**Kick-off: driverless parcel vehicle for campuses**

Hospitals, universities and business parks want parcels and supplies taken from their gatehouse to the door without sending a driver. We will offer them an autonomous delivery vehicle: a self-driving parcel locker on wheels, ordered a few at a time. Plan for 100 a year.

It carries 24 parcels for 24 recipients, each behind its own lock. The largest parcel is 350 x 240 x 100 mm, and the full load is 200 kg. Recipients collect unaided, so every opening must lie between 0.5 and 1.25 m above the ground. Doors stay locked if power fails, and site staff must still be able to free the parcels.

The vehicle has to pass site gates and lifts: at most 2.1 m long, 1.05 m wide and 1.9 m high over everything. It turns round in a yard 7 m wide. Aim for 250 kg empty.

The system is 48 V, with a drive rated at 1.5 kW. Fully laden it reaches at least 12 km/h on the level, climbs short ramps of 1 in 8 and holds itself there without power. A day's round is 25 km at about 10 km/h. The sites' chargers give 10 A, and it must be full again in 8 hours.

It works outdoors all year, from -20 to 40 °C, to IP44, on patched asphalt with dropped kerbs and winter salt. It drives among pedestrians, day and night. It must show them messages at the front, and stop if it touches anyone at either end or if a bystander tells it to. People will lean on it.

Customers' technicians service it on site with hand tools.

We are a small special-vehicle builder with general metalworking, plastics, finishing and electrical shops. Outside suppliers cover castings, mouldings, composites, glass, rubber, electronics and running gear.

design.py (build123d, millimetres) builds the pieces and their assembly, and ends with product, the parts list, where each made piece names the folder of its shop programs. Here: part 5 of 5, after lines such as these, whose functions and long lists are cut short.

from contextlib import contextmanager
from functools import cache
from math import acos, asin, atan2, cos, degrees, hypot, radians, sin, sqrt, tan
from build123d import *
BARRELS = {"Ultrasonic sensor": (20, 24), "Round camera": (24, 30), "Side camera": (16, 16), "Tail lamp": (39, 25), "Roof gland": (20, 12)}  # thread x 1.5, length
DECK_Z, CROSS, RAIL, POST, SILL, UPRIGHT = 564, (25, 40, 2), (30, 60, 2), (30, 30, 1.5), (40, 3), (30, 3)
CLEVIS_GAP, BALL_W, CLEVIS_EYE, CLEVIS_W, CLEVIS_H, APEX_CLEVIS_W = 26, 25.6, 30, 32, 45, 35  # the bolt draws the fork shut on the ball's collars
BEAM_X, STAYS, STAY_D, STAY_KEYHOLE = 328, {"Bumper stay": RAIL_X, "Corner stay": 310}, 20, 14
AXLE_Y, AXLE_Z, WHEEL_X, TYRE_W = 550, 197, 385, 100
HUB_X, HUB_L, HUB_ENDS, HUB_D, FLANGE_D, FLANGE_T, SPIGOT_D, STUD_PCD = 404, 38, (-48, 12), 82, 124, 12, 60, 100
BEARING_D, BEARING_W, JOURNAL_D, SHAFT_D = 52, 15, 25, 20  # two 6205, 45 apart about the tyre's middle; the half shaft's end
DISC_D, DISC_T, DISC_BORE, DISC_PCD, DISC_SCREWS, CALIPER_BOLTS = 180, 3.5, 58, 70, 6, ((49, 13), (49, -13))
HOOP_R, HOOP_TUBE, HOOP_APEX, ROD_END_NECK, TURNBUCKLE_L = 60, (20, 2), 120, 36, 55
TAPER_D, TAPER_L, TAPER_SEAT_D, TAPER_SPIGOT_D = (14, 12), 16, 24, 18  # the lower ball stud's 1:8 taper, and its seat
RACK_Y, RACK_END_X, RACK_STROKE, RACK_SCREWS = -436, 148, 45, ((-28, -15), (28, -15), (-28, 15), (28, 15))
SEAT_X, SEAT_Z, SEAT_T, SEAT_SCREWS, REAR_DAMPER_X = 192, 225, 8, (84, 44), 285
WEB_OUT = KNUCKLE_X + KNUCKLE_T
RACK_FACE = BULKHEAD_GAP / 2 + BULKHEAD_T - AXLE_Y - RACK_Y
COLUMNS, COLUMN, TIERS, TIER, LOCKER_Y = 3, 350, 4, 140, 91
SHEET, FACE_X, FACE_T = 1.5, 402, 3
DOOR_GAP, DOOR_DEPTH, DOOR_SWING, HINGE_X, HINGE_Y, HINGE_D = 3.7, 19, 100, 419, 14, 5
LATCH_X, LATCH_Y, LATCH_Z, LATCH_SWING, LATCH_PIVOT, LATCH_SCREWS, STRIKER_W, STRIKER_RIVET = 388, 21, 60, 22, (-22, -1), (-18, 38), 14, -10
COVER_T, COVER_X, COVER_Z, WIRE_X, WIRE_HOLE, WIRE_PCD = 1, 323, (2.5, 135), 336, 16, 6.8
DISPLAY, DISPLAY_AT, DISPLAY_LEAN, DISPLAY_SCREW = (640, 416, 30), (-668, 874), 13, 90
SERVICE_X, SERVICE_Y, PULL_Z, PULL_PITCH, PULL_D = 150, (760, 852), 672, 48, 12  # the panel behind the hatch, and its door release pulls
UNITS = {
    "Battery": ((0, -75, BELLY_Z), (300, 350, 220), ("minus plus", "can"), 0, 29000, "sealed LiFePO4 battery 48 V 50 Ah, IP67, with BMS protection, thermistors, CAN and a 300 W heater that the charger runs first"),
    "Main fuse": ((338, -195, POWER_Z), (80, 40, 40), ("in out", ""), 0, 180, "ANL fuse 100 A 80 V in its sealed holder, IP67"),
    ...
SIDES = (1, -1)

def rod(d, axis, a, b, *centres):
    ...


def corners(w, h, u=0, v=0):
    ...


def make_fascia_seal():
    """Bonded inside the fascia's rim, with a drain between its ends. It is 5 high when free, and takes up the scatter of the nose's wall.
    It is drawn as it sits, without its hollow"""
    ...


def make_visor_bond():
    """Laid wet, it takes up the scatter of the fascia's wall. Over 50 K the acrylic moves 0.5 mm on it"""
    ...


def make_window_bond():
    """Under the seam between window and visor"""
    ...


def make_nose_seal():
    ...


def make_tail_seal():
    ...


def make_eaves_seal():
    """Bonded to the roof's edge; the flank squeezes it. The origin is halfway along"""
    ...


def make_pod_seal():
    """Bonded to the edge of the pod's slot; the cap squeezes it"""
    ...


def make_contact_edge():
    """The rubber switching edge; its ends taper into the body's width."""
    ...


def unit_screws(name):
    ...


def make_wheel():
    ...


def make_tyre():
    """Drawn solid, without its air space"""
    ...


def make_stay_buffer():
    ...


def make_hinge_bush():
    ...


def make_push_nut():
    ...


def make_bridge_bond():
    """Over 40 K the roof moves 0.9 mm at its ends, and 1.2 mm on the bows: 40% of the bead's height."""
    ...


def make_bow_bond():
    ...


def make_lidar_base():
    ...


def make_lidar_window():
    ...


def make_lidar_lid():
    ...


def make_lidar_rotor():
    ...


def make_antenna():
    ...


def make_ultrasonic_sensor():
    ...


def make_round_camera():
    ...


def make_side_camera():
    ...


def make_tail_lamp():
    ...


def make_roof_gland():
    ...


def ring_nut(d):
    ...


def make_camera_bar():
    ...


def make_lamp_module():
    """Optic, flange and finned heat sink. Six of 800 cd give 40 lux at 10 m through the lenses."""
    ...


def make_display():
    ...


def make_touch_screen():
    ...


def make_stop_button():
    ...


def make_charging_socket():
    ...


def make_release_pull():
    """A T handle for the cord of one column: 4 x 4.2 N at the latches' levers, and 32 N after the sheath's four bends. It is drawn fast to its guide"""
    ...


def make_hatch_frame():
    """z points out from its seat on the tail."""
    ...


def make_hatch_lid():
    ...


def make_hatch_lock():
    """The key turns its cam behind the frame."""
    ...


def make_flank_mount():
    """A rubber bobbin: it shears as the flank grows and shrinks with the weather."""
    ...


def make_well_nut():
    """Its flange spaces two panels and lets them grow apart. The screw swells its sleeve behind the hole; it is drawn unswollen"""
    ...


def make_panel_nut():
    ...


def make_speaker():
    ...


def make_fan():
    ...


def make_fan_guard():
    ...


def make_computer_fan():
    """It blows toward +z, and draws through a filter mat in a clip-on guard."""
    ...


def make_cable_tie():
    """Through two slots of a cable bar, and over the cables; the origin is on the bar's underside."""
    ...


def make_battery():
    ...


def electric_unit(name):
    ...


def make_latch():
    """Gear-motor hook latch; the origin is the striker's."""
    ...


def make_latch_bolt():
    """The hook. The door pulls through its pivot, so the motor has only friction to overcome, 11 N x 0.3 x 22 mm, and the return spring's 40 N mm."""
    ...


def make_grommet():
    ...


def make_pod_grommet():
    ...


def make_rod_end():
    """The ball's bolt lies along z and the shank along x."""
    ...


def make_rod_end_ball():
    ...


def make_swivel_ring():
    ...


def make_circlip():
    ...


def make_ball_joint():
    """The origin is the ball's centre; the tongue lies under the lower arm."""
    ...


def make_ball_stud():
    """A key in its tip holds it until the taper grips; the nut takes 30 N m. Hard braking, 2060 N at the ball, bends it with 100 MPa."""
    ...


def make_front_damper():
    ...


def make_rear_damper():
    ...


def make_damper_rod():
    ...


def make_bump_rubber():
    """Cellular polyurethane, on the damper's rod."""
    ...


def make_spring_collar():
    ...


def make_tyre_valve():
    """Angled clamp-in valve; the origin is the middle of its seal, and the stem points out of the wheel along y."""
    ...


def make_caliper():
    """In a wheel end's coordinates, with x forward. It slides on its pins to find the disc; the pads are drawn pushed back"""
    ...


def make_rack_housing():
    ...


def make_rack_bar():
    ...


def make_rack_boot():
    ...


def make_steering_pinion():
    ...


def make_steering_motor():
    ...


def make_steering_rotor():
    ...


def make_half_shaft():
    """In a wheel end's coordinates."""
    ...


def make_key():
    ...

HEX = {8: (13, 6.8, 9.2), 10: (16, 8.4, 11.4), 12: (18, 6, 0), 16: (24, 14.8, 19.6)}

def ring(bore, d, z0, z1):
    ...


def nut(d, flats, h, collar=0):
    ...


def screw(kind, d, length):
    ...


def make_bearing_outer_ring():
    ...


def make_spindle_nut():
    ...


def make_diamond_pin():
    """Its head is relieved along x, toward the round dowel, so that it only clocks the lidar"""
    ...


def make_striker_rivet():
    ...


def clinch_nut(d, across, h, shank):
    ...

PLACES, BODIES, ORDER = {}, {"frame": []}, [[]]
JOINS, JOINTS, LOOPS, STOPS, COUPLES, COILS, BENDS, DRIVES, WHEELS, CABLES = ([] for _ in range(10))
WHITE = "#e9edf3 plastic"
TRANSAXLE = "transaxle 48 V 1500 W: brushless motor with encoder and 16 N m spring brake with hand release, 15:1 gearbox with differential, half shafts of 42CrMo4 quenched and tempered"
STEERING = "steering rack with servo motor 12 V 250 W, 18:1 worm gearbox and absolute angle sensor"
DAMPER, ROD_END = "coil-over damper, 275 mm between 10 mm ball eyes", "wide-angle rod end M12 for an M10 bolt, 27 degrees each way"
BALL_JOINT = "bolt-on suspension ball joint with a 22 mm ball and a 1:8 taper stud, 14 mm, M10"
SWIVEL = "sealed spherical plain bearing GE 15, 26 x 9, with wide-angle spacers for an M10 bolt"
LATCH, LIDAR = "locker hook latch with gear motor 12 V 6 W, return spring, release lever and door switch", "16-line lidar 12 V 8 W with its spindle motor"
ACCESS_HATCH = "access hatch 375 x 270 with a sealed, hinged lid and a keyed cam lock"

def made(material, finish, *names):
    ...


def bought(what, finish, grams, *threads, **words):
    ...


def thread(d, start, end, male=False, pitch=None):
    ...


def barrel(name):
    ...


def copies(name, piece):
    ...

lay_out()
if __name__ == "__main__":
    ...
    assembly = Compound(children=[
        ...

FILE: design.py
        *copies("Half shaft", make_half_shaft()),  # Half shaft
        *copies("Key", make_key()),  # Key
        *copies("Rack housing", make_rack_housing()),  # Rack housing
        *copies("Rack bar", make_rack_bar()),  # Rack bar
        *copies("Steering pinion", make_steering_pinion()),  # Steering pinion
        *copies("Steering motor", make_steering_motor()),  # Steering motor
        *copies("Steering rotor", make_steering_rotor()),  # Steering rotor
        *copies("Rack boot", make_rack_boot()),  # Rack boot
        *copies("Rod end", make_rod_end()),  # Rod end
        *copies("Rod end ball", make_rod_end_ball()),  # Rod end ball
        *copies("Rod end LH", make_rod_end()),  # Rod end LH
        *copies("Rod end ball LH", make_rod_end_ball()),  # Rod end ball LH
        *copies("Swivel ring", make_swivel_ring()),  # Swivel ring
        *copies("Swivel ball", make_rod_end_ball()),  # Swivel ball
        *copies("Circlip", make_circlip()),  # Circlip
        *copies("Front damper", make_front_damper()),  # Front damper
        *copies("Rear damper", make_rear_damper()),  # Rear damper
        *copies("Damper rod", make_damper_rod()),  # Damper rod
        *copies("Bump rubber", make_bump_rubber()),  # Bump rubber
        *copies("Spring collar", make_spring_collar()),  # Spring collar
        *copies("Ball joint", make_ball_joint()),  # Ball joint
        *copies("Ball stud", make_ball_stud()),  # Ball stud
        *copies("Caliper", make_caliper()),  # Caliper
        *copies("Wheel", make_wheel()),  # Wheel
        *copies("Tyre", make_tyre()),  # Tyre
        *copies("Tyre valve", make_tyre_valve()),  # Tyre valve
        *copies("Latch", make_latch()),  # Latch
        *copies("Latch bolt", make_latch_bolt()),  # Latch bolt
        *copies("Lidar base", make_lidar_base()),  # Lidar base
        *copies("Lidar window", make_lidar_window()),  # Lidar window
        *copies("Lidar lid", make_lidar_lid()),  # Lidar lid
        *copies("Lidar rotor", make_lidar_rotor()),  # Lidar rotor
        *copies("Antenna", make_antenna()),  # Antenna
        *copies("Ultrasonic sensor", make_ultrasonic_sensor()),  # Ultrasonic sensor
        *copies("Round camera", make_round_camera()),  # Round camera
        *copies("Side camera", make_side_camera()),  # Side camera
        *copies("Camera bar", make_camera_bar()),  # Camera bar
        *copies("Lamp module", make_lamp_module()),  # Lamp module
        *copies("Tail lamp", make_tail_lamp()),  # Tail lamp
        *copies("Display", make_display()),  # Display
        *copies("Touch screen", make_touch_screen()),  # Touch screen
        *copies("Stop button", make_stop_button()),  # Stop button
        *copies("Release pull", make_release_pull()),  # Release pull
        *copies("Hatch frame", make_hatch_frame()),  # Hatch frame
        *copies("Hatch lid", make_hatch_lid()),  # Hatch lid
        *copies("Hatch lock", make_hatch_lock()),  # Hatch lock
        *copies("Charging socket", make_charging_socket()),  # Charging socket
        *copies("Panel nut", make_panel_nut()),  # Panel nut
        *copies("Speaker", make_speaker()),  # Speaker
        *copies("Fan", make_fan()),  # Fan
        *copies("Fan guard", make_fan_guard()),  # Fan guard
        *copies("Computer fan", make_computer_fan()),  # Computer fan
        *copies("Roof gland", make_roof_gland()),  # Roof gland
        *copies("Cable tie", make_cable_tie()),  # Cable tie
        *copies("Grommet", make_grommet()),  # Grommet
        *copies("Nose seal", make_nose_seal()),  # Nose seal
        *copies("Tail seal", make_tail_seal()),  # Tail seal
        *copies("Eaves seal", make_eaves_seal()),  # Eaves seal
        *copies("Fascia seal", make_fascia_seal()),  # Fascia seal
        *copies("Pod seal", make_pod_seal()),  # Pod seal
        *copies("Pod grommet", make_pod_grommet()),  # Pod grommet
        *copies("Visor bond", make_visor_bond()),  # Visor bond
        *copies("Window bond", make_window_bond()),  # Window bond
        *copies("Bridge bond", make_bridge_bond()),  # Bridge bond
        *copies("Bow bond", make_bow_bond()),  # Bow bond
        *copies("Flank mount", make_flank_mount()),  # Flank mount
        *copies("Well nut", make_well_nut()),  # Well nut
        *copies("Stay buffer", make_stay_buffer()),  # Stay buffer
        *copies("Hinge bush", make_hinge_bush()),  # Hinge bush
        *copies("Push nut", make_push_nut()),  # Push nut
        *copies("Contact edge", make_contact_edge()),  # Contact edge
        *copies("Battery", make_battery()),  # Battery
        *copies("Isolator", electric_unit("Isolator")),  # Isolator
        *copies("Main fuse", electric_unit("Main fuse")),  # Main fuse
        *copies("Fuse box", electric_unit("Fuse box")),  # Fuse box
        *copies("Precharge relay", electric_unit("Precharge relay")),  # Precharge relay
        *copies("Minus bar", electric_unit("Minus bar")),  # Minus bar
        *copies("Contactor", electric_unit("Contactor")),  # Contactor
        *copies("Motor controller", electric_unit("Motor controller")),  # Motor controller
        *copies("Converter", electric_unit("Converter")),  # Converter
        *copies("Vehicle controller", electric_unit("Vehicle controller")),  # Vehicle controller
        *copies("Brake actuator", electric_unit("Brake actuator")),  # Brake actuator
        *copies("Computer", electric_unit("Computer")),  # Computer
        *copies("Router", electric_unit("Router")),  # Router
        *copies("Inertial unit", electric_unit("Inertial unit")),  # Inertial unit
        *copies("Sonar controller", electric_unit("Sonar controller")),  # Sonar controller
        *copies("Bolt M10x50", screw("ISO4017", 10, 50)),  # Bolt M10x50
        *copies("Bolt M10x45", screw("ISO4017", 10, 45)),  # Bolt M10x45
        *copies("Bolt M10x40", screw("ISO4017", 10, 40)),  # Bolt M10x40
        *copies("Bolt M10x20", screw("ISO4017", 10, 20)),  # Bolt M10x20
        *copies("Bolt M8x30", screw("ISO4017", 8, 30)),  # Bolt M8x30
        *copies("Bolt M8x20", screw("ISO4017", 8, 20)),  # Bolt M8x20
        *copies("Bolt M8x16", screw("ISO4017", 8, 16)),  # Bolt M8x16
        *copies("Bolt M8x12", screw("ISO4017", 8, 12)),  # Bolt M8x12
        *copies("Button screw M6x16", screw("ISO7380", 6, 16)),  # Button screw M6x16
        *copies("Button screw M6x12", screw("ISO7380", 6, 12)),  # Button screw M6x12
        *copies("Button screw M6x10", screw("ISO7380", 6, 10)),  # Button screw M6x10
        *copies("Button screw M5x10", screw("ISO7380", 5, 10)),  # Button screw M5x10
        *copies("Button screw M3x6", screw("ISO7380", 3, 6)),  # Button screw M3x6
        *copies("Hinge screw", screw("ISO7380", 4, 8)),  # Hinge screw
        *copies("Latch screw", screw("ISO7380", 3, 10)),  # Latch screw
        *copies("Striker rivet", make_striker_rivet()),  # Striker rivet
        *copies("Cap screw M8x16", screw("ISO4762", 8, 16)),  # Cap screw M8x16
        *copies("Cap screw M6x16", screw("ISO4762", 6, 16)),  # Cap screw M6x16
        *copies("Cap screw M5x20", screw("ISO4762", 5, 20)),  # Cap screw M5x20
        *copies("Tapping screw 2.9x9.5", screw("TAPPING", 2.9, 9.5)),  # Tapping screw 2.9x9.5
        *copies("Tapping screw 2.9x19", screw("TAPPING", 2.9, 19)),  # Tapping screw 2.9x19
        *copies("Tapping screw 4.2x9.5", screw("TAPPING", 4.2, 9.5)),  # Tapping screw 4.2x9.5
        *copies("Tapping screw 4.2x13", screw("TAPPING", 4.2, 13)),  # Tapping screw 4.2x13
        *copies("Lock nut M8", nut(8, *HEX[8])),  # Lock nut M8
        *copies("Lock nut M10", nut(10, *HEX[10])),  # Lock nut M10
        *copies("Lock nut M16", nut(16, *HEX[16])),  # Lock nut M16
        *copies("Wheel stud", screw("ISO4762", 10, 40)),  # Wheel stud
        *copies("Washer M10", ring(10.5, 20, 0, 2)),  # Washer M10
        *copies("Valve nut", nut(8, 13, 4)),  # Valve nut
        *copies("Jam nut M12", nut(12, *HEX[12])),  # Jam nut M12
        *copies("Jam nut M12 LH", nut(12, *HEX[12])),  # Jam nut M12 LH
        *copies("Spindle nut", make_spindle_nut()),  # Spindle nut
        *copies("Washer M16", ring(17, 30, 0, 3)),  # Washer M16
        *copies("Clinch nut M6", clinch_nut(6, 11, 4, 8.7)),  # Clinch nut M6
        *copies("Clinch nut M5", clinch_nut(5, 8.7, 2, 6.4)),  # Clinch nut M5
        *copies("Clinch nut M4", clinch_nut(4, 7.9, 2, 5.4)),  # Clinch nut M4
        *copies("Standoff M6x10", ring(6, 8.7, 0, 10)),  # Standoff M6x10
        *copies("Standoff M3x10", ring(3, 4.2, 0, 10)),  # Standoff M3x10
        *copies("Insert M6", ring(6, 7, -8, 0)),  # Insert M6
        *copies("Dowel", rod(4, "z", 0, 12)),  # Dowel
        *copies("Diamond pin", make_diamond_pin()),  # Diamond pin
        *copies("Bearing inner ring", ring(JOURNAL_D, 33.6, 0, BEARING_W)),  # Bearing inner ring
        *copies("Bearing outer ring", make_bearing_outer_ring()),  # Bearing outer ring
        *copies("Damper ball", make_rod_end_ball()),  # Damper ball
        *copies("Ring nut M16", ring_nut(16)),  # Ring nut M16
        *copies("Ring nut M20", ring_nut(20)),  # Ring nut M20
        *copies("Ring nut M24", ring_nut(24)),  # Ring nut M24
        *copies("Ring nut M39", ring_nut(39)),  # Ring nut M39
        *copies("Wide washer M6", ring(6.4, 18, 0, 1.6)),  # Wide washer M6
        *copies("Flank screw", screw("ISO7380", 5, 10)),  # Flank screw
        *copies("Eaves screw", screw("ISO7380", 4, 16)),  # Eaves screw
        *copies("Fascia screw", screw("ISO7380", 4, 16)),  # Fascia screw
        *copies("Clinch nut M8", clinch_nut(8, 12.7, 5.5, 10.5)),  # Clinch nut M8
        *copies("Rivet nut M8", ring(8, 11, -16, 0)),  # Rivet nut M8
    ])

    pad = SEAT_Z - AXLE_Z
    product = {
        "name": "Autonomous delivery vehicle",
        "yearly": 100,
        "pieces": {
            **made("ASA", WHITE, "Nose", "Tail", "Left flank", "Right flank", "Roof", "Pod"),
            **made("ASA", "#1b1d22 plastic", "Fascia", "Pod cap"),
            **made("acrylic", "#101114 plastic", "Visor", "Visor bead"),
            **made("acrylic", "#b4b0b2 plastic", "Screen window"),
            **made("acrylic", "clear", "Left lamp lens", "Right lamp lens"),
            **made("acrylic", "#1b1d22 plastic", "Brow bead"),
            **made("PA12", "#ffffff paint", "Left lamp holder", "Right lamp holder"),
            **made("PA12", "#b9bcc0 paint", "Left lamp trim", "Right lamp trim"),
            **made("PA12", "black plastic", "Camera bezel", "Console", "Vent", "Cap block", "Pod block", "Left nose rib", "Right nose rib", "Left tail rib",
                   "Right tail rib", "Left corner bezel", "Right corner bezel", "Stay pocket", "Tail louvre"),
            **made("PA12", WHITE, "Plate holder", "Antenna base"),
            **made("PP", "black plastic", "Wheel liner"),
            **made("mild steel S235", "black paint", "Main rail", "Cross member", "Sill", "Upright", "Hoop bar", "Bay hanger", "Bay beam", "Pivot beam", "Pivot brace", "Apex clevis", "Panhard hanger",
                   "Panhard riser", "Bulkhead", "Tower web", "Splash guard", "Cable bar", "Crossbeam", "Clevis", "Liner bracket", "Computer shelf", "Power shelf", "Display arm"),
            **made("mild steel S235", "black paint", "Wishbone hoop", "Pivot sleeve", "Trailing arm", "Axle seat", "Apex plate", "Bumper beam", "Service panel", *STAYS),
            **made("structural steel S355", "black paint", "Lower arm", "Left knuckle", "Right knuckle", "Taper seat", "Spindle", "Bumper bar", "Wishbone eye", "Apex eye"),
            **made("steel C45", "zinc steel", "Pivot pin", "Panhard rod", "Bearing spacer", "Front hub", "Rear hub"),
            **made("acetal (POM)", "white plastic", "Pivot bush"),
            **made("spring steel", "red paint", "Front spring", "Rear spring"),
            **made("stainless steel 420", "stainless steel", "Brake disc"),
            **made("stainless steel 304", "stainless steel", "Hinge rod", "Hinge bracket", "Striker"),
            **made("stainless spring steel 301", "stainless steel", "Door spring"),
            **made("aluminium 6061-T6", "aluminium", "Hub cap", "Mast foot", "Mast", "Mast head"),
            **made("aluminium 6061-T6", "#1b1d22 paint", "Lidar neck"),
            **made("aluminium 5052-H32", "aluminium", "Locker floor", "Locker top", "Centre wall", "Divider", "End wall", "Shelf", "Face frame", "Eaves bracket",
                   "Latch cover", "Sensor bridge", "Roof bow"),
            **made("aluminium 5052-H32", "black paint", "Belly plate", "Battery stop", "Skirt rail"),
            **made("aluminium 5052-H32", "#e4e9f0 paint", "Door", "Door back", "Door stay", "Number plate"),
            **made("foam", "light grey rubber", "Camera gasket", "Screen gasket", "Mast gasket"),
            **made("FR4", "green plastic", "Lock board"),
            "Bolt M10x50": {"bought": "ISO4017 M10x50"},
            "Bolt M10x45": {"bought": "ISO4017 M10x45"},
            "Bolt M10x40": {"bought": "ISO4017 M10x40"},
            "Bolt M10x20": {"bought": "ISO4017 M10x20"},
            "Bolt M8x30": {"bought": "ISO4017 M8x30"},
            "Bolt M8x20": {"bought": "ISO4017 M8x20"},
            "Bolt M8x16": {"bought": "ISO4017 M8x16"},
            "Bolt M8x12": {"bought": "ISO4017 M8x12"},
            "Button screw M6x16": {"bought": "ISO7380 M6x16"},
            "Button screw M6x12": {"bought": "ISO7380 M6x12"},
            "Button screw M6x10": {"bought": "ISO7380 M6x10"},
            "Button screw M5x10": {"bought": "ISO7380 M5x10"},
            "Button screw M3x6": {"bought": "ISO7380 M3x6"},
            "Cap screw M8x16": {"bought": "ISO4762 M8x16"},
            "Cap screw M6x16": {"bought": "ISO4762 M6x16"},
            "Cap screw M5x20": {"bought": "ISO4762 M5x20"},
            "Tapping screw 2.9x9.5": {"bought": "TAPPING 2.9x9.5"},
            "Tapping screw 2.9x19": {"bought": "TAPPING 2.9x19"},
            "Tapping screw 4.2x9.5": {"bought": "TAPPING 4.2x9.5"},
            "Tapping screw 4.2x13": {"bought": "TAPPING 4.2x13"},
            "Lock nut M8": {"bought": "ISO7040 M8"},
            "Lock nut M10": {"bought": "ISO7040 M10"},
            "Lock nut M16": {"bought": "ISO7040 M16"},
            "Wheel stud": {"bought": "ISO4762 M10x40"},
            "Washer M10": {"bought": "ISO7089 M10"},
            "Valve nut": {"bought": "ISO4035 M8"},
            "Jam nut M12": {"bought": "ISO4035 M12"},

            "Washer M16": {"bought": "ISO7089 M16"},
            "Clinch nut M6": {"bought": "CLINCH M6"},
            "Clinch nut M5": {"bought": "CLINCH M5"},
            "Clinch nut M4": {"bought": "CLINCH M4"},
            "Standoff M6x10": {"bought": "STANDOFF M6x10"},
            "Hinge screw": {"bought": "ISO7380 M4x8"},  # this and the next have a pin in the socket against tampering
            "Latch screw": {"bought": "ISO7380 M3x10"},
            "Striker rivet": {"bought": "RIVET 3x3.5"},
            "Standoff M3x10": {"bought": "STANDOFF M3x10"},
            "Insert M6": {"bought": "INSERT M6x8"},
            "Dowel": {"bought": "ISO2338 4x12"},
            "Bearing inner ring": {"bought": "BEARING 6205"},
            "Bearing outer ring": {"bought": "BEARING 6205"},
            "Flank screw": {"bought": "ISO7380 M5x10", "finish": "white paint"},
            "Eaves screw": {"bought": "ISO7380 M4x16", "finish": "white paint"},
            "Fascia screw": {"bought": "ISO7380 M4x16", "finish": "black paint"},  # with a pin in the socket against tampering
            "Diamond pin": bought("ground diamond locating pin, 12 long: shank 4 m6, head 3.9", "stainless steel", 1),
            "Clinch nut M8": bought("self-clinching nut M8", "zinc steel", 4, thread(8, (0, 0, 5.5), (0, 0, -0.9))),
            "Rivet nut M8": bought("flush rivet nut M8", "zinc steel", 5, thread(8, (0, 0, 0), (0, 0, -16))),
            "Axle housing": bought(TRANSAXLE, "dark grey paint", 8500, *[thread(8, (x, y, pad), (x, y, pad - 18)) for s in SIDES for x, y in corners(*SEAT_SCREWS, s * SEAT_X)]),
            "Drive motor": bought(TRANSAXLE, "aluminium", 5200),
            "Parking brake": bought(TRANSAXLE, "blackened steel", 1600),
            "Motor encoder": bought(TRANSAXLE, "black plastic", 80),
            "Drive rotor": bought(TRANSAXLE, "steel", 2600),
            "Countershaft": bought(TRANSAXLE, "steel", 850),
            "Differential": bought(TRANSAXLE, "steel", 2000),
            "Half shaft": bought(TRANSAXLE, "steel", 1600, thread(16, (0, 0, -1), (0, 0, 24.5), True)),
            "Key": bought("parallel key DIN 6885 A 6x6x28", "steel", 8),
            "Rack housing": bought(STEERING, "aluminium", 1000, *[thread(8, (x, RACK_FACE, z), (x, RACK_FACE + 15, z)) for x, z in RACK_SCREWS]),
            "Rack bar": bought(STEERING, "steel", 720, *[thread(10, (s * RACK_END_X, 0, 6), (s * RACK_END_X, 0, -9)) for s in SIDES]),
            "Steering pinion": bought(STEERING, "brass", 350),
            "Steering motor": bought(STEERING, "black paint", 1500),
            "Steering rotor": bought(STEERING, "steel", 750),
            "Rack boot": bought(STEERING, "black rubber", 25, material="rubber CR"),
            "Rod end": bought(ROD_END, "zinc steel", 65, thread(12, (22, 0, 0), (ROD_END_NECK + 18, 0, 0), True)),
            "Rod end ball": bought(ROD_END, "steel", 35),
            "Rod end LH": bought("left-hand " + ROD_END, "zinc steel", 65, thread(12, (22, 0, 0), (ROD_END_NECK + 18, 0, 0), True)),
            "Rod end ball LH": bought("left-hand " + ROD_END, "steel", 35),
            "Jam nut M12 LH": bought("thin nut M12 with a left-hand thread", "zinc steel", 8, thread(12, (0, 0, 0), (0, 0, 6))),
            "Tie rod": bought("turnbuckle nut DIN 1479 M12, right-hand and left-hand thread", "zinc steel", 70, thread(12, (0, 0, 0), (0, 0, 24)), thread(12, (0, 0, TURNBUCKLE_L), (0, 0, TURNBUCKLE_L - 24))),
            "Swivel ring": bought(SWIVEL, "steel", 12),
            "Swivel ball": bought(SWIVEL, "steel", 35),
            "Circlip": bought("internal circlip JV 26 x 1.2 with inverted lugs", "stainless steel", 1.5, material="stainless spring steel 301", flexible=True),
            "Spindle nut": bought("self-locking bearing nut GUK M20x1", "zinc steel", 28, thread(20, (0, 0, 0), (0, 0, 9.6), False, 1)),
            **{name: bought(DAMPER, "black paint", 520, thread(36, (0, 0, 190), (0, 0, 230), True, 1.5)) for name in ("Front damper", "Rear damper")},
            "Damper rod": bought(DAMPER, "chrome", 320),
            "Damper ball": bought(DAMPER, "steel", 35),
            "Bump rubber": bought(DAMPER, "#d8c690 rubber", 10, material="foam"),
            "Ball joint": bought(BALL_JOINT, "blackened steel", 260),
            "Ball stud": bought(BALL_JOINT, "steel", 60, thread(10, (0, 0, BALL_W / 2 + TAPER_L), (0, 0, BALL_W / 2 + TAPER_L + 16.5), True)),
            "Spring collar": bought("preload collar M36x1.5 for a coil-over", "aluminium", 40, thread(36, (0, 0, 0), (0, 0, 10), False, 1.5)),
            "Caliper": bought("floating hydraulic brake caliper with pads", "dark grey paint", 480, *[thread(8, (u, v, WEB_OUT - HUB_X), (u, v, WEB_OUT - HUB_X + 8)) for u, v in CALIPER_BOLTS]),
            "Wheel": bought("tubeless alloy wheel 10 x MT2.50, 4 x 100, A356-T6, leak tested", "#c9ccd1 paint", 2200, material="aluminium A356"),
            "Tyre": bought("tubeless tyre 100/70-10", "black rubber", 2400, material="rubber NR"),
            "Tyre valve": bought("angled clamp-in tyre valve for an 8.3 mm hole, with its seal and cap", "blackened steel", 12, thread(8, (0, 0, 3), (0, 0, 13), True)),
            "Latch": bought(LATCH, "zinc steel", 125, *[thread(3, (FACE_X - COVER_T - LATCH_X, 0, v), (FACE_X - COVER_T - LATCH_X - 7, 0, v)) for v in LATCH_SCREWS]),
            "Latch bolt": bought(LATCH, "steel", 20),
            "Lidar base": bought(LIDAR, "aluminium", 300, thread(6, (0, 0, 0), (0, 0, 11))),
            "Lidar window": bought(LIDAR, "#08090c plastic", 50),
            "Lidar lid": bought(LIDAR, "aluminium", 120),
            "Lidar rotor": bought(LIDAR, "dark grey plastic", 360),
            "Antenna": bought("combined GNSS and 5G antenna, 70 mm puck, IP67", WHITE, 140),
            "Ultrasonic sensor": bought("ultrasonic range sensor 12 V 0.3 W", "black plastic", 20, barrel("Ultrasonic sensor")),
            "Round camera": bought("sealed wide-angle camera 12 V 1.5 W", "#08090c plastic", 45, barrel("Round camera")),
            "Side camera": bought("sealed fisheye camera 12 V 1 W", "dark grey plastic", 20, barrel("Side camera")),
            "Camera bar": bought("three-lens camera module 12 V 4 W, IP67", "#08090c plastic", 220),
            "Lamp module": bought("sealed LED headlamp module 12 V 2 W, 800 cd in a 30 x 10 degree beam, on its heat sink", "white paint", 18),
            "Tail lamp": bought("round LED tail lamp 12 V 2 W", "#b3151a plastic", 70, barrel("Tail lamp")),
            "Roof gland": bought("cable gland M20x1.5, IP68, with a seal for its cables", "black plastic", 12, barrel("Roof gland")),
            **{f"Ring nut M{d}": bought(f"knurled ring nut M{d}x1.5", "black plastic", 3, thread(d, (0, 0, 0), (0, 0, 5), False, 1.5)) for d, _ in BARRELS.values()},
            "Display": bought("LED matrix display 640 x 416, 12 V 60 W, IP65", "dark grey paint", 4500,
                              *[thread(5, (s * DISPLAY[0] / 2, k * DISPLAY_SCREW, -15), (s * (DISPLAY[0] / 2 - 12), k * DISPLAY_SCREW, -15)) for s in SIDES for k in SIDES]),
            "Touch screen": bought("open-frame touch monitor 13.3 inch, 12 V 12 W, front IP65", "#20303f plastic", 1400),
            "Stop button": bought("emergency stop button 22 mm, two opening contacts, IP65", "red plastic", 60, thread(22, (0, 0, 0), (0, 0, -14), True, 1)),
            "Charging socket": bought("capped charging socket 22 mm, 60 V 10 A, two poles and a pilot pair, IP67", "dark grey plastic", 40, thread(22, (0, 0, 0), (0, 0, -14), True, 1)),
            "Panel nut": bought("panel nut M22x1", "black plastic", 3, thread(22, (0, 0, 0), (0, 0, 5), False, 1)),
            "Release pull": bought("T-handle Bowden pull, M12 bulkhead guide, 25 mm stroke", "red plastic", 45, thread(PULL_D, (0, 0, 0), (0, 0, -14), True)),
            "Hatch frame": bought(ACCESS_HATCH, WHITE, 170, material="ASA"),
            "Hatch lid": bought(ACCESS_HATCH, WHITE, 360, material="ASA"),
            "Hatch lock": bought(ACCESS_HATCH, "chrome", 45),
            "Speaker": bought("weatherproof speaker 8 ohm 3 W", "black plastic", 60),
            "Fan": bought("sealed fan 50 x 10, 12 V 1 W", "black plastic", 20),
            "Fan guard": bought("wire finger guard, 50 mm", "chrome", 6),
            "Computer fan": bought("sealed fan 92 x 25, 12 V 4 W, IP68, with a filter guard", "black plastic", 130, material="PBT-GF30"),
            "Cable tie": bought("cable tie 4.8 x 250", "black plastic", 2, material="PA6"),
            "Wide washer M6": bought("sealing washer 6.4 x 18, steel with a bonded EPDM face", "zinc steel", 3),
            "Grommet": bought("grommet for a 16 mm hole", "black rubber", 2, material="rubber EPDM"),
            **{name: bought("self-adhesive EPDM sponge sealing profile, cut to length", "light grey rubber", grams, material="rubber EPDM")
               for name, grams in (("Nose seal", 70), ("Tail seal", 75), ("Eaves seal", 45), ("Pod seal", 35))},
            "Fascia seal": bought("self-adhesive hollow EPDM sponge profile 9 x 5, cut to length", "black rubber", 40, material="rubber EPDM"),
            "Pod grommet": bought("grommet for an 8 mm hole in a 3 mm wall", "black rubber", 0.5, material="rubber EPDM"),
            **{name: bought("bead of elastic polyurethane adhesive, from a cartridge", "black rubber", grams, material="rubber")
               for name, grams in (("Visor bond", 95), ("Window bond", 110), ("Bridge bond", 24), ("Bow bond", 4))},
            "Flank mount": bought("rubber bobbin mount 15 x 20, M5 stud and M5 socket", "black rubber", 9, thread(5, (0, 0, 0), (0, 0, -8), True), thread(5, (0, 0, 20), (0, 0, 12))),
            "Well nut": bought("rubber well nut M4 for an 8 mm hole, flange 11 x 2.5, with a brass thread", "black rubber", 1.5, thread(4, (0, 0, -6), (0, 0, -10)), material="rubber EPDM"),
            "Door gasket": bought("self-adhesive EPDM V-lip sealing profile 7 x 6, cut to length and mitred", "light grey rubber", 15, material="rubber EPDM", flexible=True),
            "Stay buffer": bought("self-adhesive polyurethane buffer 12 x 12 x 5", "black rubber", 1, material="TPU"),
            "Hinge bush": bought("flanged polymer bush 5 x 6, flange 10 x 1", "dark grey plastic", 0.1, material="acetal (POM)"),
            "Push nut": bought("push-on retaining clip for a 5 mm shaft", "stainless steel", 0.2),
            "Contact edge": bought("safety contact edge, EPDM profile 48 x 37, normally closed", "#2a2a2c rubber", 750, material="rubber EPDM"),
            **{name: bought(what, "aluminium" if fins else "dark grey paint", grams, *[thread(5, (u, v, 0), (u, v, 16)) for u, v in unit_screws(name)])
               for name, (*_, fins, grams, what) in UNITS.items()},
        },
        "bodies": BODIES,
        "joins": JOINS,
        "joints": JOINTS,
        "loops": LOOPS,
        "stops": STOPS,
        "couples": COUPLES,
        "springs": COILS,
        "bends": BENDS,
        "drives": DRIVES,
        "rolls": {"along": [0, -1, 0], "wheels": WHEELS, "driven_by": "left rear wheel"},
        "tools": [{"on": "Locker floor-1", "at": [0, LOCKER_Y, DECK_Z + SHEET], "payload_kg": 200}],
        "carries": [{"on": ["Locker floor-1", *[f"Shelf-{n + 1}" for n in range(len(PLACES["Shelf"]))]], "newtons": 1960}],
        # 48 V, 100 A peak: battery > main fuse > isolator > fuse box's busbar > contactor > motor controller > minus bar > battery, on 16 mm2.
        #   Isolator and fuse box stand behind the tail's hatch; the main fuse, at the battery, guards the leads to them.
        #   The precharge relay (3 A fuse) fills the controller's capacitors before the contactor closes. The controller feeds the drive motor's
        #   three phases, reads the encoder and lifts the spring brake.
        # Charging, 10 A: socket > diode and 15 A fuse in the fuse box > isolator > main fuse > battery > minus bar > socket.
        #   The charger's plug bridges the socket's pilot pair, which has its own lead to the vehicle controller: while it is in, the contactor stays open and the brakes on.
        # 12 V, 75 A: the converter (30 A fuse) supplies the vehicle controller. Its fused outputs, with return and CAN in one sheath, feed the steering
        #   motor (40 A peak), the brake actuator (10 A), the display (5 A), the coils of contactor and precharge relay, four lamps, two fans and the computer (15 A of 30).
        # The computer's sockets supply and read lidar, cameras, ultrasonic sensors, GNSS antennas, router, inertial unit, touch screen, speaker, its two fans
        #   and the two lock boards (12 V, 2 A, RS-485). Each board runs twelve latches in turn, with 0.5 A, and reads their door switches.
        #   The router has a coax to the 5G element of each roof antenna.
        # Stop loop (yellow): the three stop buttons, in series, and both contact edges open the controller's relay. It drops the contactor at once, and the steering's feed at standstill.
        #   The spring brake closes, and the brake actuator applies and holds the four discs, from its capacitor if the supply is lost.
        #   After a reset, a pressed edge allows only creeping away from it.
        "cables": CABLES,  # the four grey ones are the brake hoses, and the six white ones the doors' release cords
        "order": ORDER[0],
        "show": [
            {"move": {"differential": 180, "lidar rotor": 720}, "seconds": 1.5},
            {"move": {"steering rack": RACK_STROKE - 2, "right lower wishbone": 1.4, "lidar rotor": 1080}, "seconds": 0.7},  # caster presses the inner wheel into its spring
            {"move": {"steering rack": 2 - RACK_STROKE, "right lower wishbone": 0, "left lower wishbone": 1.4, "lidar rotor": 1440}, "seconds": 1},
            {"move": {"steering rack": 0, "left lower wishbone": 0}, "seconds": 0.6},
            *[move for n in (7, 10, 4) for move in ({"move": {f"latch {n}": LATCH_SWING}, "seconds": 0.2}, {"move": {f"door {n}": DOOR_SWING}, "seconds": 0.5})],
            {"move": {"door 7": 0, "door 10": 0, "door 4": 0}, "seconds": 0.8},
            {"move": {"latch 7": 0, "latch 10": 0, "latch 4": 0}, "seconds": 0.2},
        ],
        "spec": {"grams": 250000, "volts": 48, "watts": 1500, "ip": 44},
    }
